We photograph rice crops for seed growers and need a wheeled robot that drives itself through flooded paddies and takes the pictures. Our own workshop will build and repair it, 20 machines a year.

1. It runs in unplanted wheel lanes, 1,700 mm between centres and 500 mm wide. Water and soft mud stand up to 150 mm above the firm layer that carries the wheels.
2. Plants between the lanes reach 900 mm above that layer and must pass under undamaged.
3. It turns round on a headland 3.5 m wide, and can also shift sideways to the next lanes.
4. Top speed is 1.5 m/s. If only one wheel grips, it must still push with 350 N for a short time.
5. It climbs a 15 degree ramp, and stands on it with the power off.
6. It carries 20 kg of extra instruments.
7. It works six hours at a mean draw of 300 W. Our chargers are 48 V. Two people change the battery in the field.
8. The camera looks from at least 1.5 m up: ahead, to both sides and back along the lane.
9. Electrical equipment is protected to IP54.
10. It fits a trailer deck of 2.4 by 2.4 m under a 2.0 m roof, weighs at most 170 kg empty, and can be lifted with straps.
11. A button on the machine and a radio button each stop it and leave it braked. With a flat battery it can still be towed at 5 km/h.
12. Two mechanics with hand tools replace a damaged wheel and whatever drives it within an hour, in the field. Changing a tyre must not open the drive to mud.
13. Parts and labour should stay under 18,000 euros a machine.

The designer's answer:

**What the field asks of the structure**

I take 130 kg for the machine and 20 kg for instruments. Rough ground can leave it on two diagonal wheels, so one wheel may carry 150 × 9.81 / 2 = 736 N. A single gripping wheel pushes with 350 N, which is 70 N m on a 400 mm tyre. The ramp takes 150 × 9.81 × sin 15° = 381 N, or 19 N m a wheel. If mud drags at 0.3 of the weight, that is 441 N, or 22 N m a wheel. I ask for 35 N m continuous and 70 peak.

**Getting over the crop**

The underside of the frame goes at 1,070 mm. From there I can reach the lanes with square portals, out and then down, or with straight splayed legs. A portal keeps the whole bed clear. It also needs about 1.2 m of tube instead of 0.86, and an outer corner that takes 350 × 1.05 = 368 N m of push, against 350 × 0.56 = 196 at a splayed leg's elbow. In this model the price aim decided for one straight tube a corner. The cost is crop clearance near the lanes, which I report below.

Each leg reaches 710 mm out, so two-wheel standing puts about 520 N m (736 × 0.71) into its root. A 60 × 2 steel tube has 5.1 cm³, so its top 200 mm becomes a 60 × 4 stub of 9.2 cm³. That gives 56 MPa at the flange and 78 at the butt weld where the thin tube begins. The base frame's side and end rails are welded 60 × 40 × 2 tube. If one rail takes a wheel's whole push, it sees 350 × 1.09 / 4.9 = 78 MPa. Corner pads under the rails carry the legs, and each has an eye for a strap.

**Turning on the headland**

With front steering only and the inner wheel at 45°, the outer front wheel runs on a radius of hypot(1,620 + 1,700, 1,620) = 3.7 m. That is too wide. Four wheels that each steer ±90° can turn on the spot inside 2.76 m, and drive sideways.

Each steering axis passes through its tyre's centre, so weight makes no steering torque. Twisting a standing tyre at the two-wheel load takes about 736 × 0.8 × 0.06 m = 35 N m. I ask for 40 rated, and 80 peak for a bogged wheel. An efficient gear would need a holding brake. A single-start worm with a 4.8° lead locks itself, at the price of 31% efficiency: 5.5 N m × 28 × 0.31 = 48 N m. The gearmotor's 280 rpm over 28 gives 60°/s.

The kingpin stands still under the leg and the fork turns about it on two 30205 taper bearings. Their load centres lie about 57 mm apart, so a 350 N push at the ground loads each with roughly 3 kN, a tenth of its static rating. One M12 screw at 100 N m pulls the kingpin to the foot with about 42 kN. That joint opens near 395 N m, and the push brings 350 × 0.532 = 186.

**A fork that holds its own gear**

A single arm, clamped 91 mm from the tyre's middle, would put 736 × 0.091 = 67 N m into the axle. Between two arms a 20 mm axle sees 368 × 0.036 = 13 N m. The beam across the top is 130 × 50 steel tube with the milled aluminium worm housing as its middle. Half the housing, the motor adapter and the gearmotor add up to 52 + 22 + 105 = 179 mm, and this sets the beam's half length of 193. The fork is 410 mm wide over its cover screws, which leaves 45 mm a side in the lane. The arms are 2 mm folded channels, open towards the wheel so that they drain.

**Drive inside the wheel**

A direct drive at 2.5 N m per 20 mm of stack would need 280 mm of motor for 35 N m. The whole hub is 144 mm long over its covers. So a frameless 300 W motor drives stepped planets: 72/30 × 120/18 = 16:1. At 90% efficiency that gives 36 N m rated and 72 peak. A 3 N m spring-applied brake on the rotor holds 48 N m at the wheel.

A partition with a lip seal keeps gear grease from motor and brake. Cassette seals sit behind greased guards, whose lowest point is 200 − 28 = 172 mm up. The hub breathes through its axle and a hose into the fork beam. Separate rim rings hold the tyre, while three screws a side keep the hub shut.

**Body, head and wiring**

The 48 V, 40 Ah battery lies in the middle, between two equipment plates on rubber mounts. Four dual drivers stand near the corners. The shell is 1.5 mm folded aluminium, spot welded and screwed to the frame, which it braces against twist.

The camera head turns on a hollow-shaft actuator of 1 N m. Starting a 1.4 kg head to 30°/s in 0.1 s takes about 0.05 N m, and the rest covers seal drag and wind. Its cables pass through the middle. A second, fixed camera looks back from the roof's rear edge.

One harness a corner leaves the floor by a gland, follows the leg and loops to a plug on the fork. Both stop buttons open one 24 V loop, which drops the drives and releases the brakes' springs. A hold-to-run key lifts the brakes for towing, from an outside pack if need be.

**Made twenty at a time**

Twenty machines a year pay for no moulds or dies. Sheet parts are laser-cut and folded, tubes sawn and welded, and hub and steering parts turned or milled. The head is printed in nylon powder. Worm sets and ring gears are bought, because internal teeth and a throated wheel need machines that few workshops have.

**Building and repairing**

Hubs and worm housings are finished on the bench. The fork halves bolt on, the wheel is clamped in, and the module goes under its leg. Then follow floor, shell, equipment, battery and lid. To change a corner, a mechanic unplugs one connector, opens a port in the leg and undoes the M12 screw. Before that, a screw prop from the machine's kit takes the frame's weight at that corner, because three wheels leave the machine balanced on a diagonal; with the screw out, it lifts the frame off the kingpin's 7 mm spigot. The prop's forked head holds the side rail beside the corner pad. Its foot is a 300 × 300 mm steel plate, pressed through the mud onto the firm layer: even half the machine's weight, 736 N, is only 8 kPa there. Under the rail it stands 350 mm from the machine's middle, outside the lane, so it crushes the plants beneath its plate; whether the growers can allow that is still to be asked. How steadily it stands is to be tested.

**Check**

- Lanes: the width fits with 45 mm a side straight ahead, and 250 − hypot(202, 65) = 38 when the fork steers. Holding that line by satellite is to be tested.
- Water at 150 mm: it stays 22 mm under the guards, but the lower part of the hub stands in it on O-rings and sealing washers; to be tested. Deeper water reaches the seals.
- Crop of 900 mm: missed at the edges. It passes freely for about 410 mm either side of the middle. From there to the lane at 600, the legs comb up to 155 mm of the tips. They must become square portals, whose outer corner would see 368 / 5.1 = 72 MPa in the same 60 × 2 tube. That corner also needs the port for the kingpin's screw, half a metre below; the stress at this hole must still be checked.
- Headland: met, hypot(1.70, 1.62) + 0.41 = 2.76 m of the 3.5, with sideways travel.
- Speed: the gearing suits 1.5 m/s; to be tested under load.
- Push: 72 N m against 70 if the gears reach 90%; to be tested.
- Steering peak: 80 N m asks 9.2 N m of the gearmotor, which is rated at 5.5; to be tested. Its maker must first confirm that peak for motor and gearhead, or a stronger one goes in.
- Ramp: met, 19 N m against 35 driving and 48 braked.
- Instruments, 20 kg: the weight is met. The equipment leaves only small patches of floor free, so they hang under the frame, on eight M5 rivet nuts in the cross rails. With the battery they put 196 N on each of these rails, 196 × 0.64 / 4 / 1.5 = 21 MPa. Three times that at the edge of a nut's hole is 63, against the steel's 355. The space is 600 × 450 mm, with 178 mm down to 900 mm crop; whether the instruments fit there must still be checked. They need their own protection to IP54, and one that takes power from the machine needs another gland in the floor. Their weight is in the leg and drive sums.
- Six hours: not shown. A new pack holds 1,920 Wh / 300 W = 6.4 h, so the day needs 94% of it, which an aged or cold pack won't give. The capacity must be chosen for such a pack before release. Full speed in heavy mud takes 441 × 1.5 = 662 W at the wheels alone, so it shortens the day.
- Battery change: it leaves through a rear hatch with twelve thumb screws. The front strap's screws lie 585 mm inside and face up, at the end of an arm's reach; to be tested.
- Camera: met, from 1.69 m up where 1.5 is asked. Pan stops at ±170°, so the view straight back needs a lens wider than 20°. Close behind, the roof hides the ground from the head for nearly 8 m, and 900 mm crop for 3.6 m. The fixed camera covers this from 1.58 m up: it looks from the horizon to 60° down, and sees the ground from 1.58 / tan 60° = 0.91 m behind it.
- IP54: to be tested.
- Trailer: met, 2.13 m wide and 2.05 long at the worst steering angles, 1.75 high, for a deck of 2.4 by 2.4 under 2.0.
- Mass: to be weighed. A tally of the pieces comes nearer 149 kg than 130, and would raise the leg's 78 MPa to 88. Portals add 4 × 0.34 m × 2.9 kg/m = 4 kg, which makes 153, still under 170.
- Lifting: each corner has its eye; to be proof-loaded.
- Stops and towing: provided; to be tested. The worms lock the steering, so for a bend under tow each wheel must be turned by hand, with a hexagon key behind a beam cover.
- Corner change within an hour: to be tested. Tyre change with the hub shut: met.
- Price: not costed; quotes and workshop hours, portals included, must be added up against the 18,000 euros before release. The mould-free processes and the bought gears serve it; portals will cost more than the straight legs.

The model below still lacks the portals and the prop. I won't release it until the portals are drawn, the battery's capacity is chosen, the price is added up, and the prop has been made and has held a loaded machine in mud.

design.py (build123d, millimetres) builds the pieces and their assembly, and ends with product, the parts list, where each made piece names the folder of its shop programs. Its other words: bodies: what moves as one, the first standing still; joins: how the copies of a body hold; joints: a tree, each at 0 in the pose drawn; couples: gears, screws, belts and cables; rolls: how it runs on the floor; cables: drawn only; order: each copy with the way it comes from, and how far; show: about six seconds of the product at work; along: threaded on before the wire is fixed; carries: the load of its use; yearly: how many are made in a year; spec: the ratings, loads, sizes and flows of such a product; drives: what moves each axis; tools: tool points with their payload. Part 1 of 4:

FILE: design.py
"""Four-wheel-steered scouting robot for rice paddies. It travels along -y; its axles lie along x."""
from functools import cache
from math import acos, asin, atan2, cos, degrees, hypot, pi, radians, sin, sqrt, tan

from build123d import *


# ---------------------------------------------------------------- sizes: stance and body
TRACK, WHEELBASE = 1700, 1620
TYRE_D, TYRE_W, AXLE_Z = 400, 90, 200
LUGS, LUG_H, LUG_W, LUG_SLANT = 18, 8, 16, 35  # tread
BODY_W, BODY_L, BODY_H = 760, 870, 490
FRAME_Z = 1070
RAIL_W, RAIL_H, RAIL_WALL, RAIL_R = 60, 40, 2, 4  # as strong in bending as a leg's tube
CROSS_RAIL, CROSS_WALL, CROSS_R = 30, 1.5, 3
SKIN, SKIN_FLANGE, SKIN_FOOT, SKIRT = 1.5, 30, 50, 30  # the end panels' skirt reaches down over the frame
EDGE_BREAK = 0.3  # on the cut edges that a hand meets, of sheets and tubes too large to tumble
FLOOR_T, FLOOR_Z = 2, FRAME_Z + RAIL_H
DECK_Z, ROOF_Z = FLOOR_Z + FLOOR_T, FRAME_Z + BODY_H
WALL_L, SKIRT_PLAY, FLOOR_PLAY = BODY_L - 2 * SKIN, 3, 1.5  # each skirt's play over the welded frame and the cut floor
FRAME_L, FLOOR_L = WALL_L - 2 * SKIRT_PLAY, WALL_L - 2 * FLOOR_PLAY
SILL, SILL_L = 20, BODY_W - 2 * SKIN_FOOT - 1  # the end walls' seat on the floor
GASKET_T, GASKET_FITTED, LID_PLAY, LID_RIM = 3, 2, 1, 16
WALL_Z = ROOF_Z - SKIN - GASKET_FITTED
WALL_H = WALL_Z - DECK_Z
RIM_X, RIM_Y = (BODY_W - SKIN_FLANGE) / 2, (BODY_L - SKIN_FLANGE) / 2
RAIL_X, RAIL_Y = (BODY_W - RAIL_W) / 2, (FRAME_L - RAIL_W) / 2
SHELL_SCREW_IN, FLOOR_SCREW_X = 15, [-150, 150]  # close to the side walls, which brace the frame against twist
SHELL_SCREW_Y = [-375, -225, -75, 75, 225, 375]
SHELL_HOLE, SHELL_WASHER = 8, (6.4, 18, 1.6)  # the holes take up the shell's scatter
SHELL_PLATE_W, SHELL_PLATE_L, SHELL_PLATE_T = 2 * (SHELL_SCREW_IN - 2 * SKIN), 50, 4  # reaches the start of the foot's bend
SHELL_ACCESS_D = 8  # for a long hexagon key, over each screw and under the lid's gasket
LID_SCREW_Y, LID_SCREW_X = [-360, -120, 120, 360], [-160, 160]
SHELL_SCREWS = [(s * (BODY_W / 2 - SHELL_SCREW_IN), y) for s in (-1, 1) for y in SHELL_SCREW_Y]
FLOOR_SCREWS = [(x, s * RAIL_Y) for s in (-1, 1) for x in FLOOR_SCREW_X]
LID_SCREWS = [(s * RIM_X, y) for s in (-1, 1) for y in LID_SCREW_Y] + [(x, s * RIM_Y) for s in (-1, 1) for x in LID_SCREW_X]
CLEAR = {3: 3.4, 4: 4.5, 5: 5.5, 6: 6.6, 8: 9, 10: 11, 12: 13.5}  # clearance holes, ISO 273
PITCH = {3: 0.5, 4: 0.7, 5: 0.8, 6: 1, 8: 1.25, 10: 1.5, 12: 1.75}
RIVET_NUT_D, LID_NUT_D, GLAND_D, SWITCH_D = 9, 7, 16, 22
CORNERS = {"front left": (-1, -1), "front right": (1, -1), "rear right": (1, 1), "rear left": (-1, 1)}
HATCH_OPENING, HATCH_LAP, HATCH_RIM, HATCH_GASKET_W = (600, 250), 28, 12, 8  # in the rear wall
HATCH_Z = DECK_Z + HATCH_LAP + HATCH_OPENING[1] / 2
HATCH_SCREWS = [(i / 2 * (HATCH_OPENING[0] / 2 + 12), j * (HATCH_OPENING[1] / 2 + 12)) for j in (-1, 0, 1) for i in range(-2, 3) if j or abs(i) == 2]
DRIP_L, DRIP_LEG, DRIP_BEND, DRIP_RISE = 680, 20, 70, 15

# ---------------------------------------------------------------- sizes: legs
LEG_D, LEG_WALL = 60, 2
# Standing on two wheels puts 520 N m on a leg: 56 MPa at the flange, 78 where the thin tube starts. Both welds bear that over a million times.
STUB_L, STUB_WALL, STUB_SPIGOT, STUB_PLAY = 200, 4, 10, 0.4
PAD, PAD_T, PAD_INSET, PAD_CUT = 140, 10, 5, 45
PAD_EYE, PAD_EYE_REACH, PAD_EYE_RIM = 44, 72, 12  # for a towing or lifting strap
PAD_SLOT_START = 20  # leaves 7 for the weld round the rails' inner corner
FLANGE, FLANGE_T, FLANGE_BOLTS, FLANGE_WASHER = 106, 8, 80, 2.5
FLANGE_LAND = (120, 76)  # leaves 7 for the weld all round the mitre
ROOT_X, ROOT_Y, ROOT_Z = (BODY_W - PAD) / 2 - PAD_INSET, (FRAME_L - PAD) / 2 - PAD_INSET, FRAME_Z - PAD_T - FLANGE_T
ELBOW_Z, FOOT_Z = 560, 532
LEG_OUT = hypot(TRACK / 2 - ROOT_X, WHEELBASE / 2 - ROOT_Y)
LEG_L = hypot(LEG_OUT, ROOT_Z - ELBOW_Z)
LEG_LEAN = degrees(atan2(LEG_OUT, ROOT_Z - ELBOW_Z))
LEG_SWEEP = degrees(atan2(WHEELBASE / 2 - ROOT_Y, TRACK / 2 - ROOT_X))
FOOT_BORE, FOOT_RECESS, FOOT_SEAT, FOOT_SINK, FOOT_DOWEL_R, FOOT_DOWEL_DEPTH, DOWEL_D = 32, 8, 17, 38, 23, 9, 6
LEG_PORT_D, LEG_PORT = 25, LEG_L - (LEG_D - LEG_WALL) / 2 / tan(radians(LEG_LEAN))  # plumb over the kingpin's screw
HARNESS_D, HARNESS_INSET = 10, 130
TIES = [(110, 180), (230, 180), (640, 0), (745, 0)]  # along the leg, and round it from its top

# ---------------------------------------------------------------- sizes: fork
BEAM_L, BEAM_W, BEAM_H, BEAM_WALL, BEAM_R, BEAM_Z = 386, 130, 50, 2, 5, 475  # the worm housing is its middle
BULKHEAD_T, BULKHEAD_WINDOW, BULKHEAD_WINDOW_R, BULKHEAD_SLOT = 5.5, 44, 4.5, 9
BULKHEAD_PORTS = [(-51.5, 15, 22), (-13, 26, 38)]  # y, width, height: for the motor's and the encoder's lead
WING_Y, WING_END, WING_L, WING_R = 73.5, 80, 20, 11  # the bolting wings beyond the worm
BEAM_BOLTS, WING_BOLTS = [(y, z) for y in (-36, 10) for z in (-13, 13)], [(WING_Y, z) for z in (-16, 16)]  # y, z
BEAM_DOWELS = [(-57, 17), (WING_Y, 0)]
BEAM_MOUTH, BEAM_END_T, BEAM_COVER_T, BEAM_COVER_SCREWS = (90, 40, 10), 4, 3, [(-55, 0), (55, 0)]
ARM_X, ARM_FLANGE, ARM_TOP_W, ARM_FOOT_W = 189, 28, 112, 50
ARM_T, ARM_R = 2, 3
AXLE_D, AXLE_FLATS, AXLE_SHOULDER, AXLE_PLAY, CLAMP_L = 20, 16, 77, 2, 24  # the play at each shoulder takes up the fork's scatter
STAY_W, STAY_WAIST, STAY_T, STAY_X, STAY_Z = 58, 40, 8, AXLE_SHOULDER + AXLE_PLAY, AXLE_Z - AXLE_FLATS / 2
CLAMP_W, CLAMP_T, CLAMP_GROOVE, CLAMP_SCREWS = 48, 22, 10, 33
ARM_RISE = BEAM_Z - BEAM_H / 2 - STAY_Z
ARM_LEAN = degrees(atan2((ARM_TOP_W - ARM_FOOT_W) / 2, ARM_RISE))
SOCKET_X, SOCKET_D, SOCKET_STUB, HARNESS_PLUG_L = 135, 20, 12, 40
HUB_CABLE_D, HOSE_D, HUB_PLUG_D, HUB_PLUG_L, LEAD_X = 8.5, 8, 16, 70, 170
FORK_TIE_Z, FORK_TIE_BRIDGE, FORK_TIE_SLOT, DRAIN_Y, DRAIN_D = 260, 10, (12, 3), -34, 8

# ---------------------------------------------------------------- sizes: steering gear; z = 0 is the beam's middle
STEER_RANGE, STEER_STOP = 90, 95
WORM_M, WORM_TEETH, WORM_D, WORM_FACE, WORM_BACKLASH = 2, 28, 24, 16, 0.09
WORM_ANGLE = degrees(asin(WORM_M / WORM_D))  # under 5 degrees: it locks itself
WORM_LEAD = pi * WORM_M / cos(radians(WORM_ANGLE))
WORM_WHEEL_R = WORM_TEETH * WORM_LEAD / (2 * pi)
WORM_Y = WORM_WHEEL_R + WORM_D / 2
WORM_TIP_R, WORM_ROOT_R, WORM_THREAD = WORM_D / 2 + WORM_M, WORM_D / 2 - 1.25 * WORM_M, 16
WORM_GAP = WORM_LEAD / 2 - 2.5 * WORM_M * tan(radians(20))
BOX_X, BOX_BORE, BOX_FLOOR, BOX_THREAD, GREASE_X = 52, 68, -9, 13, 15
BOX_CABLE_Y, BOX_CABLE_D, ENCODER_WAY, ENCODER_WAY_D, ENCODER_DROP_D = -50.5, 22, (-32, -8, -15.5), 10, 7
WORM_BEARING, WORM_SEAT, WORM_SHIM, CAP_PILOT = (15, 32, 9), 41, 0.5, 1.5  # 7002, face to face; the shims set their end play
CAP, CAP_T, CAP_SCREWS, CAP_RECESS, CAP_THREAD, CAP_PORT = 43, 5, 35, 26, 9, 8
ADAPTER_T, ADAPTER_POCKET, ADAPTER_SINK, ADAPTER_SINK_D, ADAPTER_REGISTER = 22, 20, 12, 8, 2.5
GEARMOTOR_D, GEARMOTOR_L, GEARMOTOR_PILOT, GEARMOTOR_PCD, GEARMOTOR_SHAFT, GEARMOTOR_KEY = 42, 105, 25, 32, (10, 23), (3, 3, 16)
WORM_END, WORM_HEX = 70, (5, 8)
NECK_D, NECK_FLANGE_D, NECK_FLANGE_T, NECK_PCD, NECK_SCREWS, NECK_THREAD, NECK_END = 70, 98, 7, 86, 6, 10.5, 17
TAPER_BORE, TAPER_D, TAPER_T, TAPER_CONE, TAPER_CUP = 25, 52, 16.25, 15, 13  # 30205
UPPER_CUP, LOWER_CUP, CUP_SHOULDER, CONE_SHOULDER = 22, -11, 45, 31
UPPER_CONE, LOWER_CONE = UPPER_CUP + TAPER_T, LOWER_CUP - TAPER_T
KINGPIN_LAND, KINGPIN_END, KINGPIN_RELIEF, KINGPIN_SHIM = 35, -35, (22.8, 2.5), 0.5
KINGPIN_FLANGE_D, KINGPIN_FLANGE_T, KINGPIN_SPIGOT, KINGPIN_THREAD, KINGPIN_SHOULDER = 58, 10, 7, 23, FOOT_Z - BEAM_Z
KINGPIN_KEY, KINGPIN_KEY_Z, KINGPIN_KEY_DEPTH = (8, 7, 32), 5.5, 4  # DIN 6885
NECK_TOP, COLLAR_TOP, COLLAR_BORE = KINGPIN_SHOULDER - KINGPIN_FLANGE_T - 0.5, KINGPIN_SHOULDER - 1, 60
STOP_PIN_L, STOP_PIN_Z = 18, KINGPIN_SHOULDER - KINGPIN_FLANGE_T / 2
COLLAR_GAP = STEER_STOP + degrees(asin(DOWEL_D / COLLAR_BORE))
WORM_HUB_D, WORM_HUB_STEP, WORM_KEYWAY = 38, 3, TAPER_BORE / 2 + 3.3
MAGNET_D, MAGNET_T, ENCODER_D, ENCODER_PCD, ENCODER_THREAD, BOARD_T = 16, 6, 54, 45, 4.2, 1.6
ENCODER_Z, ENCODER_CAP_END = -41.5, -49.5  # the sensor lies 4 under the magnet, in about 50 mT; the cap's floor stays shut under its tapped holes
SUMP_D, SUMP_FLANGE_T, SUMP_GAP, SUMP_T, SUMP_PCD, SUMP_THREAD = 76, 3, 0.6, 1, 65, 6
SEAL_T, LOCKNUT_T = 7, 7
SPIGOT_PLAY, PRESS, BOND_PLAY = 0.04, 0.04, 0.05
SEAT_FIT, SHAFT_FIT, SLIP_FIT = 0.015, 0.01, 0.02  # bearing rings: N7 in aluminium, k5 or f6 on the shaft

# ---------------------------------------------------------------- sizes: hub; z runs along the axle, gears at +z
RIM_D, RIM_FLANGE_D, RIM_HALF, RIM_RING_T, RIM_RING_BORE, RIM_PCD, RIM_SCREWS, RIM_THREAD = 203, 230, 38, 4, 174, 191.5, 6, 9.5
SHELL_HALF, SHELL_BORE, COVER_SCREWS, COVER_THREAD, COVER_SCREW_ROOM = 34, 180, 3, 7.5, 9
COVER_LAND, COVER_SEAT, COVER_END, COVER_SPIGOT, COVER_NOSE = 47, 42, 72, 26, 50
ORING_CORD, ORING_Z, ORING_GROOVE = 2, 30.5, (176.9, 2.5)
HUB_BEARING, ROTOR_BEARING, PLANET_BEARING = (AXLE_D, 42, 12), (AXLE_D, 32, 7), (12, 28, 12)  # 6004, 6804, 3001
HUB_SEAT, HUB_SEAL, HUB_SEAL_SLEEVE = 49, (AXLE_D, 35, 10), 24
GUARD_GAP, GUARD_WALL, GUARD_LAP = 1, 2, 10
AXLE_END, AXLE_BORE, AXLE_BORE_END, AXLE_VENT, AXLE_NIPPLE, AXLE_PORT_Z, AXLE_PORT_D = STAY_X + CLAMP_L, 10, 2, 8.5, 11, -41, 8
AXLE_KEY, AXLE_KEY_Z, AXLE_KEY_DEPTH = (6, 6, 28), 31.5, 3.5  # DIN 6885, two of them
SLEEVE_D, HUB_END_PLAY, CARRIER_WASHER, SEAL_WASHER = 22.5, 0.3, 1, 1
HUB_M, SUN_TEETH, PLANET_TEETH, PINION_TEETH, PLANETS, HUB_BACKLASH = 1, 30, 72, 18, 3, 0.08  # 16:1
RING_TEETH = SUN_TEETH + PLANET_TEETH + PINION_TEETH
PLANET_R = HUB_M * (SUN_TEETH + PLANET_TEETH) / 2
RING_D, RING_T, RING_PCD, RING_SCREWS, RING_PLAY = 145, 12, 134, 6, 0.12
CARRIER_Z, CARRIER_TOP, CARRIER_D, CARRIER_HUB_D, CARRIER_WINDOW, CARRIER_WINDOW_R = 15, 28.5, 139, 34, 44, 43
CARRIER_HUB_END, CARRIER_KEYWAY, PLANET_SHOULDER = HUB_SEAT - CARRIER_WASHER, AXLE_D / 2 + 2.8, 24
PLANET_Z, PLANET_FACE, PLANET_HEX, PINION_Z, PINION_FACE = 8, 5, 10, 29.5, 12
PLANET_HOLE_D, PLANET_HOLE_PCD, TIMING_D, TIMING_R = 16, 43, 3, 30
HEX_PLAY, HEX_LEAD_IN = 0.06, 1.5  # the milled hexagon and the broached one scatter by 0.05 together
PLANET_SEAT, PLANET_BORE, PINION_HEX = CARRIER_TOP - PLANET_BEARING[2], PLANET_BEARING[1] - SEAT_FIT, PLANET_HEX - HEX_PLAY
ROTOR_Z, ROTOR_T, ROTOR_D, ROTOR_PCD, ROTOR_SCREWS, ROTOR_IRON = -5, 4, 134, 126.5, 4, 119
ROTOR_HUB_D, ROTOR_HUB_END, ROTOR_FLATS, ROTOR_FLATS_END = 40, -24, 37, -8
SUN_SPIGOT, SUN_SPIGOT_END, SUN_Z, SUN_BORE = 27, -4, 6.5, 23
PARTITION_D, PARTITION_Z, PARTITION_T, PARTITION_RIM, PARTITION_TOP = 179, 1.8, 2, 6, 7
GEAR_SEAL, WEAR_SLEEVE_T, WEAR_SLEEVE_L = (35, 47, 5), 0.3, 7
STATOR_D, STATOR_BORE, STATOR_Z, STATOR_T, STATOR_SEAT, STATOR_SLOTS, POLES, MAGNET_OVERHANG = 112, 76, -31, 20, 24, 18, 20, 2.5
WEB_Z, WEB_TOP, BRAKE_D, BRAKE_T, BRAKE_PCD = -36, -28, 66, 19, 54
BRAKE_ANGLES, BRAKE_LEAD_ANGLE, STATOR_LEAD_ANGLE = [60, 180, 300], 270, 90
PHASE_D, CLIP_BORE, CLIP_T, CLIP_SCREW = 2.4, 5.4, 0.8, (-8, 29)  # 1.5 mm2
HALL_INNER, HALL_OUTER, HALL_SPAN, HALL_PCD, HALL_ANGLES = 23, 62, 48, 58, [-28, 28]
HEAT_R, HEAT_PLUG_ANGLE, HEAT_COIL_ANGLE, COIL_END = 47, 40, 70, 3.5  # the thermistor's plug on the Hall board, and the coil that it is wound into

# ---------------------------------------------------------------- sizes: head; z = 0 is its base, on the pan axis
PAN_Y, PAN_RANGE, HEAD_Z = -270, 170, ROOF_Z + 13
HEAD_ROWS = [(-130, 160, 188, 178), (-20, 158, 182, 168), (105, 142, 158, 140)]  # y, width at base, width at top, height
HEAD_R, HEAD_WALL, HEAD_TAIL_R = 24, 3, 14
BROW = [(-102, -1), (-106, 125), (-128, 160), (-128, 190)]  # the front edge, seen from the side
FACE_Y, FACE_T, FACE_ROW, FACE_LEDGE = -94, 5, (153, 179, 169), 10
FACE_Z, MOUTH, MOUTH_R, FACE_GASKET_W = 3.5, (149, 155), 56, 4
FACE_SCREWS = [(-62, 17), (62, 17), (-72, 156), (72, 156)]
LENS_Z, LENS_D, LAMP_X, LAMP_Z, LAMP_D, SENSOR_Z, SENSOR_D = 120, 58, 44, 62, 50, 36, 10
GLASS_T, GLASS_LAP, OPTIC_EARS = 2, 5, 7
HEAD_SCREWS, HEAD_CABLE_D = 80, 25
TABLE_D, TABLE_T, TABLE_HUB_D, TABLE_HUB_H = 130, 6, 48, 9
PAN_D, PAN_H, PAN_PCD, PAN_OUTPUT_PCD, PAN_HOLE = 80, 38, 68, 37, 52
PAN_STOP_R, PAN_PIN = 47, (4, 12)  # the pin meets the stop screw 3 degrees past the range
STIFFENER_W, STIFFENER_L, STIFFENER_H = 120, 690, 30
PAN_Z = ROOF_Z - 2 * SKIN

# ---------------------------------------------------------------- sizes: equipment
BATTERY, TRAY_T, TRAY_LIP, STRAP_T, STRAP_W, STRAP_FOOT, STRAP_PAD = (240, 420, 180), 2, 25, 1.5, 30, 30, 2
CROSS_Y, STRAP_X, TRAY_WINDOW = 150, 139, (200, 250, 20)
STRAP_SCREWS = [(sx * STRAP_X, sy * CROSS_Y) for sx, sy in CORNERS.values()]
INSTRUMENT_X = [-240, -80, 80, 240]  # under the cross rails, clear of the straps' nuts
INSTRUMENT_NUTS = [(x, s * CROSS_Y) for s in (1, -1) for x in INSTRUMENT_X]
BATTERY_Z = DECK_Z + TRAY_T
BATTERY_PORTS, HANDLE, HANDLE_Y = [(-80, 190), (-80, 60), (60, 190)], (130, 20, 32), 105
PLATE_X, PLATE_W, PLATE_L, PLATE_T, PLATE_LEDGE, MOUNT_H = 245, 180, 500, 4, 10, 20
PLATE_MOUNTS = [(sx * 60, sy * 235) for sx, sy in CORNERS.values()]
PLATE_Z = DECK_Z + MOUNT_H + PLATE_T
DRIVER, DRIVER_X, DRIVER_Y, DRIVER_PORTS = (120, 76, 32), 186, 340, [(-45, 0), (-15, 0), (15, 0), (45, 0)]
DRIVER_SCREWS = [(sx * 50, sy * 28) for sx, sy in CORNERS.values()]
VENT_Y, VENT_D, FAN, FAN_T, FAN_SCREWS, FILTER_T = 290, 86, 92, 25, 82.5, 10  # 92 mm fan
MAT_D, MAT_T, GUARD_T = 92, 6, 1.6
ANTENNA_Y = [60, 350]
REAR_CAMERA, REAR_CAMERA_SIZE, REAR_CAMERA_FOOT, REAR_CAMERA_TILT = (230, 385), (44, 74, 32), 20, 30  # its lens stands out past the lid's edge
SWITCH_Z, REAR_SWITCHES = 1480, {"Isolator": -250, "Charge port": -130, "Stop button": 0, "Release switch": 130, "Release socket": 250}
SWITCH_DEPTH, SOCKET_H, EAR, EAR_T = 45, 8, 8, 3
CASES = {  # width, length, height, sockets on top
    "Fuse holder": (36, 70, 32, [(0, 22), (0, -22)]),
    "Contactor": (56, 60, 55, [(0, 18), (0, -18), (18, 0), (-18, 0), (-18, -20)]),
    "Fuse block": (36, 140, 30, [(0, y) for y in range(-60, 61, 20)]),
    "Bus bar": (26, 160, 22, [(0, y) for y in range(-70, 71, 20)]),
    "Brake chopper": (66, 110, 45, [(-15, 35), (15, 35)]),
    "Branch fuse": (24, 56, 24, [(0, y) for y in range(21, -22, -14)]),
    "Precharge unit": (32, 56, 30, [(0, 18), (0, 0), (0, -18)]),
    "Charge fuse": (24, 56, 24, [(0, 18), (0, -18)]),
    "Charge diode": (24, 56, 28, [(0, 18), (0, -18)]),
    "Converter": (74, 74, 32, [(-22, 22), (0, 22), (22, -22), (0, -22)]),
    "Computer": (130, 110, 50, [(-45, 40), (-45, 0), (45, 40), (45, -40)]),
    "Router": (76, 76, 25, [(-22, 22), (22, 22), (0, -22), (22, -22), (0, 22)]),
    "Satellite receiver": (56, 60, 22, [(-15, 18), (15, 18), (0, -18)]),
    "Radio receiver": (56, 60, 22, [(0, -15), (0, 15)]),
}
POWER_UNITS = [
    ("Fuse holder", 45, 170), ("Contactor", -40, 170), ("Fuse block", -52, 20), ("Branch fuse", -5, 70), ("Precharge unit", -5, -35), ("Bus bar", 40, 10),
    ("Charge fuse", 74, 60), ("Charge diode", 74, -45), ("Converter", -42, -160), ("Converter", 42, -160),
]
CONTROL_UNITS = [("Computer", 0, -62), ("Router", -10, -192), ("Satellite receiver", 35, 183), ("Radio receiver", -35, 183)]
CHOPPER = ("Brake chopper", -86, -298)  # on the floor, which takes its heat
CONTROLLER, CONTROLLER_Y, STANDOFF_H = (120, 100), 70, 8
CONTROLLER_SCREWS = [(sx * 55, sy * 45) for sx, sy in CORNERS.values()]
CONTROLLER_PLUGS = {  # x, y on the board
    "supply": (-51, -29), "coil": (-51, -9), "precharge": (-51, 10), "fan": (-51, 27), "stop": (-41, 40), "radio": (-23, 43), "computer": (51, -24), "pan": (51, 0), "lamps": (51, 24),
    "front left": (-37, -43), "outside": (-14, -42), "release": (6, -42), "front right": (34, -43), "rear left": (6, 43), "rear right": (34, 43),
}
PLUG_H = 7

ABOVE, BELOW = (Align.CENTER, Align.CENTER, Align.MIN), (Align.CENTER, Align.CENTER, Align.MAX)
CUT = Mode.SUBTRACT


# ---------------------------------------------------------------- sketches and patterns
def polar(radius, angle):
    return radius * cos(radians(angle)), radius * sin(radians(angle))


def bolt_circle(pcd, count, start=0):
    return [polar(pcd / 2, start + k * 360 / count) for k in range(count)]


def square(side):
    return [(sx * side / 2, sy * side / 2) for sx, sy in CORNERS.values()]


def chamfered(outside, inside):
    """The two contours of a turned piece, each (r, z) with z rising; a third number is that corner's chamfer."""
    loop, contours = [*outside, *reversed(inside)], ([], [])
    for k, (r, z, *size) in enumerate(loop):
        points = [(r, z)]
        if size:
            points = [(r + size[0] * (n[0] - r) / (step := hypot(n[0] - r, n[1] - z)), z + size[0] * (n[1] - z) / step) for n in (loop[k - 1], loop[(k + 1) % len(loop)])]
        contours[k >= len(outside)].extend(points)
    return contours[0], contours[1][::-1]


def half_section(contours):
    with BuildSketch(Plane.XZ) as sketch:
        Polygon(*contours[0], *reversed(contours[1]), align=None)
    return sketch.sketch


def annulus(bore, outside, z0, z1):
    """The half section of a plain ring."""
    return half_section(([(outside / 2, z0), (outside / 2, z1)], [(bore / 2, z0), (bore / 2, z1)]))


def box_section(w, h, wall, r, plane=Plane.XY):
    with BuildSketch(plane) as sketch:
        RectangleRounded(w, h, r)
        RectangleRounded(w - 2 * wall, h - 2 * wall, r - wall, mode=CUT)
    return sketch.sketch


def flange_section(angle, reach, height, t, radius=None):
    """A flange folded up from a sheet on z = 0, with an inside radius of t unless given; its outer face stands at reach, towards angle."""
    outer = (radius or t) + t
    with BuildSketch(Plane.XZ.rotated((0, 0, angle))) as sketch:
        with Locations((reach - outer, outer)):
            Circle(outer)
            Circle(outer - t, mode=CUT)
            Rectangle(outer, outer, align=(Align.MIN, Align.MAX), mode=Mode.INTERSECT)
        with Locations((reach - t, outer)):
            Rectangle(t, height - outer, align=Align.MIN)
    return sketch.sketch


def tooth_points(module, count, backlash, addendum=1, dedendum=1.25):
    """Up one flank of a 20 degree involute tooth: (radius, angle from the tooth's middle)."""
    pitch, pressure = module * count / 2, radians(20)
    base, root, tip = pitch * cos(pressure), pitch - dedendum * module, pitch + addendum * module
    involute = lambda angle: tan(angle) - angle
    half = lambda r: degrees((pi * module / 2 - backlash) / (2 * pitch) + involute(pressure) - involute(acos(min(base / r, 1))))
    start = max(base, root)
    return [(r, half(r)) for r in ([root] if root < base else []) + [start, (start + tip) / 2, tip]]


def gear_outline(count, flank, z=0):
    """A gear's section with a tooth on +x."""
    edges, step = [], 360 / count
    for k in range(count):
        at = lambda r, angle: (*polar(r, k * step + angle), z)
        for side in (-1, 1):
            points = [at(r, side * angle) for r, angle in flank]
            edges += [Edge.make_three_point_arc(*points[-3:])] + [Edge.make_line(*points[:2])] * (len(points) > 3)
        (root, foot), (tip, land) = flank[0], flank[-1]
        edges += [Edge.make_three_point_arc(at(tip, -land), at(tip, 0), at(tip, land)), Edge.make_three_point_arc(at(root, foot), at(root, step / 2), at(root, step - foot))]
    return Face(Wire(edges))


def spur(count, z):
    return gear_outline(count, tooth_points(HUB_M, count, HUB_BACKLASH), z)


def holes(points, d, plane=Plane.XY):
    with BuildSketch(plane) as sketch:
        with Locations(*points):
            Circle(d / 2)
    return sketch.sketch


def keyseat(key, z, radius):
    """A key's outline, lying along the shaft at that distance from its axis, on +x."""
    with BuildSketch(Plane((radius, 0, z), x_dir=(0, 0, 1), z_dir=(1, 0, 0))) as sketch:
        SlotOverall(key[2], key[0])
    return sketch.sketch


def mitre(origin, angle):
    """A saw cut across z, rising towards +x."""
    return Plane(origin, z_dir=(-sin(radians(angle)), 0, cos(radians(angle))))


# ---------------------------------------------------------------- frame
def rail(section, length, nuts, mitred=True):
    """Tube along z, with its top on +y and its outside on +x."""
    with BuildPart() as tube:
        extrude(box_section(*section), length / 2 + RAIL_W * mitred, both=True)
        if mitred:
            split(bisect_by=mitre((0, 0, length / 2), 45), keep=Keep.BOTTOM)
            split(bisect_by=mitre((0, 0, -length / 2), -45), keep=Keep.TOP)
        extrude(holes(nuts, RIVET_NUT_D, Plane.XZ), -RAIL_H, mode=CUT)
    return tube.part


RAIL_SECTION, CROSS_SECTION, CROSS_L = (RAIL_W, RAIL_H, RAIL_WALL, RAIL_R), (CROSS_RAIL, CROSS_RAIL, CROSS_WALL, CROSS_R), BODY_W - 2 * RAIL_W
SIDE_RAIL_NUTS, END_RAIL_NUTS, CROSS_RAIL_NUTS = [(RAIL_W / 2 - SHELL_SCREW_IN, y) for y in SHELL_SCREW_Y], [(0, x) for x in FLOOR_SCREW_X], [(0, -STRAP_X), (0, STRAP_X)]


def make_side_rail():
    return rail(RAIL_SECTION, 2 * RAIL_Y, SIDE_RAIL_NUTS)


def make_end_rail():
    return rail(RAIL_SECTION, 2 * RAIL_X, END_RAIL_NUTS)


def make_cross_rail():
    with BuildPart() as tube:
        add(rail(CROSS_SECTION, CROSS_L, CROSS_RAIL_NUTS, mitred=False))
        extrude(holes([(0, x) for x in INSTRUMENT_X], LID_NUT_D, Plane.XZ), CROSS_RAIL, mode=CUT)  # the instruments hang from its underside
    return tube.part


PAD_BOLTS = bolt_circle(hypot(FLANGE_BOLTS, FLANGE_BOLTS), 4, LEG_SWEEP + 45)


def make_corner_pad():
    """The slot starts clear of the rails and reaches inward past the leg's flange: it is the eye, and drains the pad."""
    eye = polar(PAD_EYE_REACH, 225)
    with BuildPart() as pad:
        with BuildSketch() as outline:
            Rectangle(PAD, PAD)
            chamfer(outline.vertices(), PAD_CUT)
            with Locations(eye):
                Circle(PAD_EYE / 2 + PAD_EYE_RIM)
            fillet([v for v in outline.vertices() if v.X > 0 or v.Y > 0], 5)
            SlotCenterPoint(polar((PAD_SLOT_START + PAD_EYE_REACH) / 2, 225), eye, PAD_EYE, mode=CUT)
        extrude(amount=PAD_T)
        extrude(holes(PAD_BOLTS, 10), PAD_T, mode=CUT)
    return pad.part


# ---------------------------------------------------------------- enclosure
FLOOR_GLANDS = [(sx * (ROOT_X - polar(HARNESS_INSET, LEG_SWEEP)[0]), sy * (ROOT_Y - polar(HARNESS_INSET, LEG_SWEEP)[1])) for sx, sy in CORNERS.values()]
FLOOR_MOUNTS = [(s * PLATE_X + x, y) for s in (-1, 1) for x, y in PLATE_MOUNTS]
FLOOR_DRIVER_SCREWS = [(sx * DRIVER_X + x, sy * DRIVER_Y + y) for sx, sy in CORNERS.values() for x, y in DRIVER_SCREWS]
VENT_SCREWS = [(x, s * VENT_Y + y) for s in (-1, 1) for x, y in square(FAN_SCREWS)]


def ear_screws(units):
    return [(x, y + s * (CASES[name][1] / 2 + EAR)) for name, x, y in units for s in (-1, 1)]


def break_edges(sheet, t, size, above=0):
    """Chamfers the cut edges of the sheet that is being built, on both its faces; above spares a flange's root, and a size of 0 leaves them as the laser does."""
    across = lambda edge: edge.geom_type == GeomType.LINE and abs(edge.length - t) < 1e-6
    if size:
        chamfer([edge for face in sheet.faces() if face.center().Z > above and any(map(across, face.edges())) for edge in face.edges() if not across(edge)], size)


def make_floor(edge_break=EDGE_BREAK):
    with BuildPart() as floor:
        with BuildSketch():
            RectangleRounded(BODY_W, FLOOR_L, 2)
        extrude(amount=FLOOR_T)
        break_edges(floor, FLOOR_T, edge_break)
        extrude(holes(SHELL_SCREWS + FLOOR_SCREWS + STRAP_SCREWS + FLOOR_MOUNTS, CLEAR[6]), FLOOR_T, mode=CUT)
        extrude(holes(FLOOR_DRIVER_SCREWS + VENT_SCREWS + ear_screws([CHOPPER]), CLEAR[4]), FLOOR_T, mode=CUT)
        extrude(holes(FLOOR_GLANDS, GLAND_D + 0.4), FLOOR_T, mode=CUT)
        extrude(holes([(0, -VENT_Y), (0, VENT_Y)], VENT_D), FLOOR_T, mode=CUT)
    return floor.part


def tray(width, length, height, t, foot=None, edge_break=0):
    """A sheet on z = 0 with all four edges folded up; the sizes are outside. foot: the height of the edge on -y."""
    with BuildPart() as sheet:
        Box(width - 4 * t, length - 4 * t, t, align=ABOVE)
        for angle, reach, run, high in ((0, width, length, height), (90, length, width, height), (180, width, length, height), (270, length, width, foot or height)):
            with BuildPart() as flange:
                extrude(flange_section(angle, reach / 2, high, t), run / 2 - 2 * t, both=True)
                break_edges(flange, t, edge_break, above=t)
    return sheet.part


def make_side_panel():
    """Lies on its outer face, with its top edge on +y."""
    with BuildPart() as panel:
        add(tray(WALL_L, WALL_H, SKIN_FLANGE, SKIN, SKIN_FOOT))
        extrude(holes([(y, SHELL_SCREW_IN) for y in SHELL_SCREW_Y], SHELL_HOLE, Plane.XZ), WALL_H, mode=CUT)
        extrude(holes([(y, SHELL_SCREW_IN) for y in SHELL_SCREW_Y], SHELL_ACCESS_D, Plane.XZ), -WALL_H, mode=CUT)
        extrude(holes([(y, SKIN_FLANGE / 2) for y in LID_SCREW_Y], LID_NUT_D, Plane.XZ), -WALL_H, mode=CUT)
    return panel.part


def make_shell_plate():  # it holds a side wall's foot down right up to its bend
    with BuildPart() as plate:
        with BuildSketch():
            RectangleRounded(SHELL_PLATE_W, SHELL_PLATE_L, 3)
            Circle(SHELL_HOLE / 2, mode=CUT)
        extrude(amount=SHELL_PLATE_T)
    return plate.part


END_H = WALL_Z - FLOOR_Z + SKIRT


def end_panel(edge_break):
    """Lies on its outer face, with its top edge on y = 0."""
    flange = BODY_W - 2 * SKIN_FLANGE - 1
    with BuildPart() as panel:
        with BuildSketch():
            with Locations((0, -END_H / 2)):
                RectangleRounded(BODY_W, END_H, 1)
            Rectangle(flange, 4 * SKIN, mode=CUT)
            with Locations((-flange / 2 - SKIN, 0), (flange / 2 + SKIN, 0)):  # bend reliefs
                SlotOverall(8 * SKIN, 2 * SKIN, rotation=90, mode=CUT)
        extrude(amount=SKIN)
        extrude(flange_section(90, 0, SKIN_FLANGE, SKIN), flange / 2, both=True)
        break_edges(panel, SKIN, edge_break)
        extrude(holes([(x, SKIN_FLANGE / 2) for x in LID_SCREW_X], LID_NUT_D, Plane.XZ), SKIN, mode=CUT)
    return panel.part


def make_front_panel(edge_break=EDGE_BREAK):
    return end_panel(edge_break)


def make_sill():  # the front wall stands on it
    with BuildPart() as sill:
        Box(SILL_L, SILL - 2 * SKIN, SKIN, align=(Align.CENTER, Align.MIN, Align.MIN))
        extrude(flange_section(90, SILL, SILL, SKIN), SILL_L / 2, both=True)
    return sill.part


def hatch_cuts(play=0):
    with BuildSketch() as sketch:
        RectangleRounded(*HATCH_OPENING, 15)
        add(holes(HATCH_SCREWS, LID_NUT_D + play))
    return sketch.sketch


def make_rear_panel(edge_break=EDGE_BREAK):  # battery, fuses, drivers and computer are reached through its opening
    with BuildPart() as panel:
        add(end_panel(edge_break))
        extrude(holes([(x, SWITCH_Z - WALL_Z) for x in REAR_SWITCHES.values()], SWITCH_D + 0.4), SKIN, mode=CUT)
        extrude(Pos(0, HATCH_Z - WALL_Z) * hatch_cuts(), SKIN, mode=CUT)
        if edge_break:
            chamfer([edge for edge in panel.edges(Select.LAST).filter_by(Plane.XY) if not edge.is_closed], edge_break)
    return panel.part


HATCH = [size + 2 * HATCH_LAP for size in HATCH_OPENING]


def make_hatch_frame():  # it backs the gasket's seat all round, and the rear wall stands on its lower flange
    with BuildPart() as frame:
        add(tray(SILL_L, HATCH[1], SILL, SKIN))
        extrude(hatch_cuts(0.3), SKIN, mode=CUT)
    return frame.part


def make_drip_rail(edge_break=EDGE_BREAK):  # it throws the wall's rain clear of the hatch; its bend starts on y = 0
    fold = Axis((0, 0, 2 * SKIN), (1, 0, 0))
    with BuildSketch(Plane.XZ) as section:
        Rectangle(DRIP_L, SKIN, align=(Align.CENTER, Align.MIN))
    with BuildPart() as drip:
        extrude(section.sketch, DRIP_LEG)
        revolve(section.sketch, fold, DRIP_BEND)
        extrude(section.sketch.rotate(fold, DRIP_BEND), -DRIP_LEG)
        break_edges(drip, SKIN, edge_break)
    return drip.part


def make_hatch(edge_break=EDGE_BREAK):  # its edges are turned outward
    with BuildPart() as hatch:
        add(tray(*HATCH, HATCH_RIM, SKIN, edge_break=edge_break))
        extrude(holes(HATCH_SCREWS, CLEAR[5]), SKIN, mode=CUT)
    return hatch.part


def make_hatch_gasket():  # closed-cell EPDM sponge, squeezed by a third with 35 kPa; it is narrow, and lies by the flanges of hatch and frame
    with BuildPart() as gasket:
        with BuildSketch():
            RectangleRounded(HATCH[0] - 4 * SKIN, HATCH[1] - 4 * SKIN, 3)
            RectangleRounded(*[size - 4 * SKIN - 2 * HATCH_GASKET_W for size in HATCH], 8, mode=CUT)
            add(holes(HATCH_SCREWS, 21))
        extrude(amount=GASKET_T)
        extrude(holes(HATCH_SCREWS, 10.4), GASKET_T, mode=CUT)
    return gasket.part


PAN_SCREWS, PAN_STOP = bolt_circle(PAN_PCD, 4, 45), (0, PAN_STOP_R)


def make_lid(edge_break=EDGE_BREAK):
    """Lies on its top face."""
    with BuildPart() as lid:
        add(tray(BODY_W + 2 * (LID_PLAY + SKIN), BODY_L + 2 * (LID_PLAY + SKIN), LID_RIM, SKIN, edge_break=edge_break))
        extrude(holes(LID_SCREWS, CLEAR[5]), SKIN, mode=CUT)
        extrude(holes([(0, PAN_Y)], PAN_HOLE), SKIN, mode=CUT)
        if edge_break:
            chamfer(lid.edges(Select.LAST).filter_by(GeomType.CIRCLE), edge_break)
        extrude(holes([(x, PAN_Y + y) for x, y in [*PAN_SCREWS, PAN_STOP]], CLEAR[4]), SKIN, mode=CUT)
        extrude(holes([*[(0, y) for y in ANTENNA_Y], (-REAR_CAMERA[0], REAR_CAMERA[1])], GLAND_D + 0.4), SKIN, mode=CUT)
    return lid.part


def channel(width, length, height, t):
    """A sheet on z = 0 with its two edges along x folded up."""
    with BuildPart() as sheet:
        Box(length, width - 4 * t, t, align=ABOVE)
        for angle in (90, 270):
            extrude(flange_section(angle, width / 2, height, t), length / 2, both=True)
    return sheet.part


def make_lid_stiffener():
    with BuildPart() as stiffener:
        add(channel(STIFFENER_W, STIFFENER_L, STIFFENER_H, SKIN))
        extrude(holes([(0, 0)], PAN_HOLE), SKIN, mode=CUT)
        extrude(holes([*PAN_SCREWS, PAN_STOP], CLEAR[4]), SKIN, mode=CUT)
    return stiffener.part


def make_lid_gasket():  # closed-cell EPDM sponge, squeezed by a third
    with BuildPart() as gasket:
        with BuildSketch():
            RectangleRounded(BODY_W - 2, BODY_L - 2, 3)
            RectangleRounded(BODY_W - 2 * SKIN_FLANGE + 4, BODY_L - 2 * SKIN_FLANGE + 4, 5, mode=CUT)
        extrude(amount=GASKET_T)
        extrude(holes(LID_SCREWS, 10.4), GASKET_T, mode=CUT)  # rivet nuts and spacers stand in these, and carry the screws
    return gasket.part


STRAP_INSIDE, STRAP_H = BATTERY[0] + 2, BATTERY[2] + STRAP_PAD + STRAP_T
STRAP_SPAN = STRAP_INSIDE + 2 * STRAP_FOOT


def make_battery_tray():
    with BuildPart() as pan:
        add(channel(BATTERY[1] + 4 * TRAY_T + 1, STRAP_SPAN, TRAY_LIP, TRAY_T))
        extrude(holes(STRAP_SCREWS, CLEAR[6]), TRAY_T, mode=CUT)
        with BuildSketch():  # between the cross rails
            RectangleRounded(*TRAY_WINDOW)
        extrude(amount=TRAY_T, mode=CUT)
    return pan.part


def make_battery_strap():
    inner, outer = STRAP_INSIDE / 2, STRAP_INSIDE / 2 + STRAP_T
    half = [(STRAP_SPAN / 2, 0), (STRAP_SPAN / 2, STRAP_T), (outer, STRAP_T), (outer, STRAP_H)]
    under = [(inner, STRAP_H - STRAP_T), (inner, 0)]
    with BuildPart() as strap:
        with BuildSketch(Plane.XZ) as hat:
            Polygon(*under, *half, *[(-x, z) for x, z in reversed(under + half)], align=None)
            corners = lambda *spots: [v for v in hat.vertices() if any(hypot(abs(v.X) - x, v.Y - z) < 0.01 for x, z in spots)]
            fillet(corners(half[2], under[0]), STRAP_T)
            fillet(corners(half[3], under[1]), 2 * STRAP_T)
        extrude(amount=STRAP_W / 2, both=True)
        extrude(holes([(-STRAP_X, 0), (STRAP_X, 0)], CLEAR[6]), STRAP_T, mode=CUT)
    return strap.part


def make_strap_pad():  # EPDM sponge, squeezed by a third
    with BuildPart() as pad:
        with BuildSketch():
            RectangleRounded(BATTERY[0] - 20, STRAP_W, 3)
        extrude(amount=GASKET_T)
    return pad.part


BOARD_POSTS = [(x, CONTROLLER_Y + y) for x, y in CONTROLLER_SCREWS]


def equipment_plate(units, posts):
    """It is open under the board and the larger units."""
    covered = [(CASES[name][:2], x, y) for name, x, y in units if CASES[name][0] > 5 * PLATE_LEDGE] + [(CONTROLLER, 0, CONTROLLER_Y)] * bool(posts)
    with BuildPart() as plate:
        with BuildSketch():
            RectangleRounded(PLATE_W, PLATE_L, 8)
            for (width, length), x, y in covered:
                with Locations((x, y)):
                    RectangleRounded(width - 2 * PLATE_LEDGE, length - 2 * PLATE_LEDGE, 8, mode=CUT)
        extrude(amount=PLATE_T)
        extrude(holes(PLATE_MOUNTS, CLEAR[6]), PLATE_T, mode=CUT)
        extrude(holes(ear_screws(units), 4), PLATE_T, mode=CUT)
        if posts:
            extrude(holes(posts, 3), PLATE_T, mode=CUT)
    return plate.part


def make_power_plate():
    return equipment_plate(POWER_UNITS, [])


def make_control_plate():
    return equipment_plate(CONTROL_UNITS, BOARD_POSTS)


def make_controller_board():
    with BuildPart() as board:
        with BuildSketch():
            RectangleRounded(*CONTROLLER, 3)
        extrude(amount=BOARD_T)
        extrude(holes(CONTROLLER_SCREWS, 3.2), BOARD_T, mode=CUT)
    return board.part


# ---------------------------------------------------------------- leg
STUB_END, STUB_SPIGOT_R = -STUB_L - STUB_SPIGOT, (LEG_D - STUB_PLAY) / 2 - LEG_WALL
STUB = chamfered(
    [(STUB_SPIGOT_R, STUB_END, 0.5), (STUB_SPIGOT_R, -STUB_L), (LEG_D / 2, -STUB_L, 1.5), (LEG_D / 2, LEG_D)],
    [(LEG_D / 2 - STUB_WALL, STUB_END), (LEG_D / 2 - STUB_WALL, LEG_D)])


def make_leg_stub():  # the leg's thick-walled top, flush with its tube; the spigot centres the tube and backs their butt weld
    with BuildPart() as stub:
        revolve(half_section(STUB), Axis.Z)
        split(bisect_by=mitre((0, 0, 0), -LEG_LEAN), keep=Keep.BOTTOM)
    return stub.part


LEG_TUBE = chamfered(*[[(r, -LEG_L - LEG_D), (r, -STUB_L, EDGE_BREAK)] for r in (LEG_D / 2, LEG_D / 2 - LEG_WALL)])


def make_leg_tube():
    """From the stub down to the elbow; the leg's root is on z = 0, and +x is its upper side."""
    with BuildPart() as tube:
        revolve(half_section(LEG_TUBE), Axis.Z)
        split(bisect_by=mitre((0, 0, -LEG_L), -LEG_LEAN / 2), keep=Keep.TOP)
        extrude(holes([(0, -LEG_PORT)], LEG_PORT_D, Plane.YZ), LEG_D, mode=CUT)
    return tube.part


def make_leg_flange():
    with BuildPart() as flange:
        with BuildSketch():
            RectangleRounded(FLANGE, FLANGE, (FLANGE - FLANGE_BOLTS) / 2)
            SlotOverall(*FLANGE_LAND)
        extrude(amount=FLANGE_T)
        extrude(holes(square(FLANGE_BOLTS), CLEAR[10]), FLANGE_T, mode=CUT)
    return flange.part


FOOT_H = ELBOW_Z - FOOT_Z
FOOT = chamfered(
    [(LEG_D / 2, 0, 0.5), (LEG_D / 2, 2 * FOOT_H)],
    [(FOOT_BORE / 2, 0, 0.8), (FOOT_BORE / 2, FOOT_RECESS), (CLEAR[12] / 2, FOOT_RECESS), (CLEAR[12] / 2, 2 * FOOT_H)])
FOOT_DOWEL_HOLE = DOWEL_D + 0.1


def foot_dowel(hand):
    return polar(FOOT_DOWEL_R, 180 - hand * LEG_SWEEP)


def leg_foot(hand):
    """One screw draws the kingpin's flange against its face; +x points away from the body. Its dowel lies in line with the axle."""
    with BuildPart() as foot:
        revolve(half_section(FOOT), Axis.Z)
        split(bisect_by=mitre((0, 0, FOOT_H), LEG_LEAN / 2), keep=Keep.BOTTOM)
        revolve(annulus(0, FOOT_SINK, FOOT_SEAT, 2 * FOOT_H), Axis.Z, mode=CUT)
        extrude(holes([foot_dowel(1)], FOOT_DOWEL_HOLE), FOOT_DOWEL_DEPTH, mode=CUT)
        if hand < 0:
            mirror(about=Plane.XZ, mode=Mode.REPLACE)
    return foot.part


def make_left_foot():
    return leg_foot(1)


def make_right_foot():
    return leg_foot(-1)


# ---------------------------------------------------------------- fork
BULKHEAD_X, BEAM_HOLE = BOX_X + BULKHEAD_T, SOCKET_D + 0.5


def make_fork_beam():
    """One end of the beam; it is waxed inside after coating."""
    with BuildPart() as beam:
        extrude(box_section(BEAM_W, BEAM_H, BEAM_WALL, BEAM_R, Plane.YZ.offset(BULKHEAD_X)), BEAM_L / 2 - BULKHEAD_X)
        extrude(holes([(SOCKET_X, 0)], BEAM_HOLE), BEAM_H, mode=CUT)
        extrude(holes([(LEAD_X, 0)], BEAM_HOLE), -BEAM_H, mode=CUT)
        extrude(holes([(LEAD_X, DRAIN_Y)], DRAIN_D), -BEAM_H, mode=CUT)
    return beam.part


def bolting_face(plane=Plane.XY):
    """The beam's section and its wing; x and y are the beam's y and z."""
    with BuildSketch(plane) as sketch:
        with Locations((WING_END, 0)):
            RectangleRounded(BEAM_W / 2 + WING_END, BEAM_H, BEAM_R, align=(Align.MAX, Align.CENTER))
    return sketch.sketch


def bulkhead_blank(window):
    """The window passes over the steering motor, and the slot over its lead."""
    with BuildSketch() as sketch:
        add(bolting_face())
        with Locations((WORM_Y, 0)):
            RectangleRounded(window, window, BULKHEAD_WINDOW_R, mode=CUT)
        with Locations((BOX_CABLE_Y, 0)):
            Rectangle(WORM_Y - BOX_CABLE_Y, BULKHEAD_SLOT, align=(Align.MIN, Align.CENTER), mode=CUT)
        for y, *size in BULKHEAD_PORTS:
            with Locations((y, 0)):
                RectangleRounded(*size, 5, mode=CUT)
    return sketch.sketch


BULKHEAD_HOLES = {CLEAR[8]: BEAM_BOLTS, CLEAR[6]: WING_BOLTS, FOOT_DOWEL_HOLE: BEAM_DOWELS}


def make_bulkhead():  # all four walls of the beam are welded to it, and it is bolted on both sides of the worm
    with BuildPart() as plate:
        extrude(bulkhead_blank(BULKHEAD_WINDOW), BULKHEAD_T)
        for d, points in BULKHEAD_HOLES.items():
            extrude(holes(points, d), BULKHEAD_T, mode=CUT)
    return plate.part


def beam_closure(thickness, hole, mouth=True):
    with BuildPart() as plate:
        with BuildSketch():
            RectangleRounded(BEAM_W, BEAM_H, BEAM_R)
            if mouth:
                RectangleRounded(*BEAM_MOUTH, mode=CUT)
        extrude(amount=thickness)
        extrude(holes(BEAM_COVER_SCREWS, hole), thickness, mode=CUT)
    return plate.part

def make_beam_end():  # it keeps the beam's mouth square over the arm, and is the gasket's seat
    return beam_closure(BEAM_END_T, LID_NUT_D)


def make_beam_gasket():  # closed-cell EPDM sponge, squeezed by a third when the cover meets the rivet nuts' heads
    return beam_closure(GASKET_T, 10.4)


def make_beam_cover():
    return beam_closure(BEAM_COVER_T, CLEAR[5], mouth=False)


ARM_FOLD = ARM_R + ARM_T
ARM_REACH, TIE_SLOT_Y = (ARM_FOOT_W / 2 - ARM_FOLD) * cos(radians(ARM_LEAN)) + ARM_FOLD, (FORK_TIE_BRIDGE + FORK_TIE_SLOT[1]) / 2


def make_fork_arm():
    """A tapered channel, open towards the wheel, so that torch, coat and rinsing water reach every seam. It lies on its web, with its foot on y = 0."""
    foot, top = ARM_FOOT_W / 2 - ARM_FOLD, ARM_TOP_W / 2 - ARM_FOLD
    with BuildPart() as arm:
        with BuildSketch():
            Polygon((0, 0), (foot, 0), (top, ARM_RISE), (0, ARM_RISE), align=None)
            with Locations((TIE_SLOT_Y, FORK_TIE_Z - STAY_Z)):
                SlotOverall(*FORK_TIE_SLOT, rotation=90, mode=CUT)
        extrude(amount=ARM_T)
        section = Pos(top, ARM_RISE) * flange_section(-ARM_LEAN, ARM_FOLD, ARM_FLANGE, ARM_T, ARM_R)
        extrude(section, hypot(top - foot, ARM_RISE) - ARM_FOLD * tan(radians(ARM_LEAN)))
        mirror(about=Plane.YZ)
    return arm.part


CLAMP_X, CLAMP_HOLES = STAY_X + CLAMP_L / 2, [(0, s * CLAMP_SCREWS / 2) for s in (-1, 1)]
STAY_HOLES = [(CLAMP_X, y) for _, y in CLAMP_HOLES]


def make_axle_stay():  # the arm stands on its outer end, and the axle's flat lies on the other
    toe = ARM_X - ARM_FLANGE
    edge = [(STAY_X, CLAMP_W / 2 + 2), (AXLE_END + 2, CLAMP_W / 2 + 2), (AXLE_END + 14, STAY_WAIST / 2), (toe - 24, STAY_WAIST / 2), (toe - 6, STAY_W / 2), (BEAM_L / 2, STAY_W / 2)]
    with BuildPart() as stay:
        with BuildSketch() as outline:
            Polygon(*[(x, -y) for x, y in edge], *reversed(edge), align=None)
            fillet(outline.vertices(), 4)
        extrude(amount=STAY_T)
        extrude(holes(STAY_HOLES, CLEAR[8]), STAY_T, mode=CUT)
    return stay.part


CLAMP_SLOT = AXLE_D + 0.1


def make_axle_clamp():  # two screws draw it down on the axle's upper flat; its feet stay clear of the stay
    with BuildPart() as clamp:
        with BuildSketch():
            RectangleRounded(CLAMP_L, CLAMP_W, 3)
        extrude(amount=CLAMP_T)
        Box(CLAMP_L, CLAMP_SLOT, CLAMP_GROOVE, align=ABOVE, mode=CUT)
        extrude(holes(CLAMP_HOLES, 8), CLAMP_T, mode=CUT)
    return clamp.part


# ---------------------------------------------------------------- steering gear
CONE_R, KINGPIN_NECK, KINGPIN_TOP = (TAPER_BORE + SHAFT_FIT) / 2, KINGPIN_SHOULDER - KINGPIN_FLANGE_T, KINGPIN_SHOULDER + KINGPIN_SPIGOT
KINGPIN = chamfered(
    [(TAPER_BORE / 2, KINGPIN_END, 1), (TAPER_BORE / 2, UPPER_CUP), (CONE_R, UPPER_CUP + 1), (CONE_R, UPPER_CONE), (KINGPIN_LAND / 2, UPPER_CONE, 0.8),
     (KINGPIN_LAND / 2, KINGPIN_NECK), (KINGPIN_FLANGE_D / 2, KINGPIN_NECK, 0.5), (KINGPIN_FLANGE_D / 2, KINGPIN_SHOULDER, 0.5),
     ((FOOT_BORE - SPIGOT_PLAY) / 2, KINGPIN_SHOULDER), ((FOOT_BORE - SPIGOT_PLAY) / 2, KINGPIN_TOP, 1)],
    [(MAGNET_D / 2, KINGPIN_END), (MAGNET_D / 2, KINGPIN_END + MAGNET_T), (0, KINGPIN_END + MAGNET_T), (0, KINGPIN_TOP)])
STOP_PIN_END = NECK_D / 2 - STOP_PIN_L


def make_kingpin():
    with BuildPart() as kingpin:
        revolve(half_section(KINGPIN), Axis.Z)
        revolve(annulus(KINGPIN_RELIEF[0], KINGPIN_LAND, LOWER_CONE, LOWER_CONE + KINGPIN_RELIEF[1]), Axis.Z, mode=CUT)  # behind the M25 x 1.5 thread
        revolve(annulus(0, 12, KINGPIN_TOP - KINGPIN_THREAD, KINGPIN_TOP), Axis.Z, mode=CUT)
        extrude(keyseat(KINGPIN_KEY, KINGPIN_KEY_Z, TAPER_BORE / 2 - KINGPIN_KEY_DEPTH), KINGPIN_KEY[1], mode=CUT)
        extrude(holes([(0, STOP_PIN_Z)], DOWEL_D, Plane.YZ.offset(-STOP_PIN_END)), -STOP_PIN_L, mode=CUT)
        extrude(holes([(FOOT_DOWEL_R, 0)], DOWEL_D), KINGPIN_TOP, mode=CUT)
    return kingpin.part


SPIGOT_R, CUP_R, NECK_SEAT = (BOX_BORE - SPIGOT_PLAY) / 2, (TAPER_D - 2 * SEAT_FIT) / 2, BEAM_H / 2
NECK_FACE, NECK_HOLES = NECK_SEAT + NECK_FLANGE_T, bolt_circle(NECK_PCD, NECK_SCREWS, 30)
NECK = chamfered(
    [(SPIGOT_R, NECK_END, 0.8), (SPIGOT_R, NECK_SEAT), (NECK_FLANGE_D / 2, NECK_SEAT, 0.4), (NECK_FLANGE_D / 2, NECK_FACE, 0.5), (NECK_D / 2, NECK_FACE), (NECK_D / 2, COLLAR_TOP, 0.5)],
    [(CUP_SHOULDER / 2, NECK_END), (CUP_SHOULDER / 2, UPPER_CUP), (CUP_R, UPPER_CUP), (CUP_R, NECK_TOP, 0.6), (COLLAR_BORE / 2, NECK_TOP), (COLLAR_BORE / 2, COLLAR_TOP)])
COLLAR_CUT = [(0, 0), *[polar(NECK_D, 180 + k * COLLAR_GAP / 2) for k in range(-2, 3)]]


def make_steering_neck():
    with BuildPart() as neck:
        revolve(half_section(NECK), Axis.Z)
        extrude(holes(NECK_HOLES, CLEAR[6]), NECK_FACE, mode=CUT)
        with BuildSketch(Plane.XY.offset(NECK_TOP)):  # the stop pin meets what is left of the collar
            Polygon(*COLLAR_CUT, align=None)
        extrude(amount=COLLAR_TOP, mode=CUT)
    return neck.part


SUMP_TOP, SUMP_FLOOR, SUMP_R, SUMP_SCREWS = CAP_PILOT - NECK_SEAT, KINGPIN_END - SUMP_GAP, (SUMP_D - SPIGOT_PLAY) / 2, bolt_circle(SUMP_PCD, 4, 45)
SUMP_FACE, SUMP_END = SUMP_TOP - SUMP_FLANGE_T, SUMP_FLOOR - SUMP_T
SUMP = chamfered(
    [(21.5, SUMP_END), (27.5, SUMP_FACE), (SUMP_R, SUMP_FACE, 0.3), (SUMP_R, SUMP_TOP, 0.3)],
    [(0, SUMP_END), (0, SUMP_FLOOR), (20, SUMP_FLOOR), (TAPER_D / 2 + 0.3, SUMP_TOP - 1), (TAPER_D / 2 + 0.3, SUMP_TOP)])


def make_grease_sump():  # it shuts the gear under the kingpin, without a moving seal: the sensor reads through its floor. Its flange centres the cap
    with BuildPart() as sump:
        revolve(half_section(SUMP), Axis.Z)
        extrude(holes(SUMP_SCREWS, CLEAR[3]), SUMP_FACE, mode=CUT)
        extrude(holes([ENCODER_WAY[:2]], ENCODER_DROP_D), SUMP_FACE, mode=CUT)
    return sump.part


ENCODER_CAP_HOLES, ENCODER_SCREWS = NECK_HOLES[::2], bolt_circle(ENCODER_PCD, 3, 15)
ENCODER_CAP = chamfered(
    [(31, ENCODER_CAP_END, 1), (37.5, -NECK_FACE), (NECK_FLANGE_D / 2, -NECK_FACE, 0.5), (NECK_FLANGE_D / 2, -NECK_SEAT, 0.4)],
    [(0, ENCODER_CAP_END), (0, ENCODER_Z), (ENCODER_D / 2 + 2, ENCODER_Z), (SUMP_D / 2, SUMP_FACE - 1), (SUMP_D / 2, -NECK_SEAT)])


def make_encoder_cap():
    with BuildPart() as cap:
        revolve(half_section(ENCODER_CAP), Axis.Z)
        extrude(holes(ENCODER_CAP_HOLES, CLEAR[6]), -NECK_FACE, mode=CUT)
        extrude(holes(ENCODER_SCREWS, 3, Plane.XY.offset(ENCODER_Z)), -ENCODER_THREAD, mode=CUT)
    return cap.part


BEAM_DOWEL_L, BEAM_DOWEL_DEPTH = 12, 7
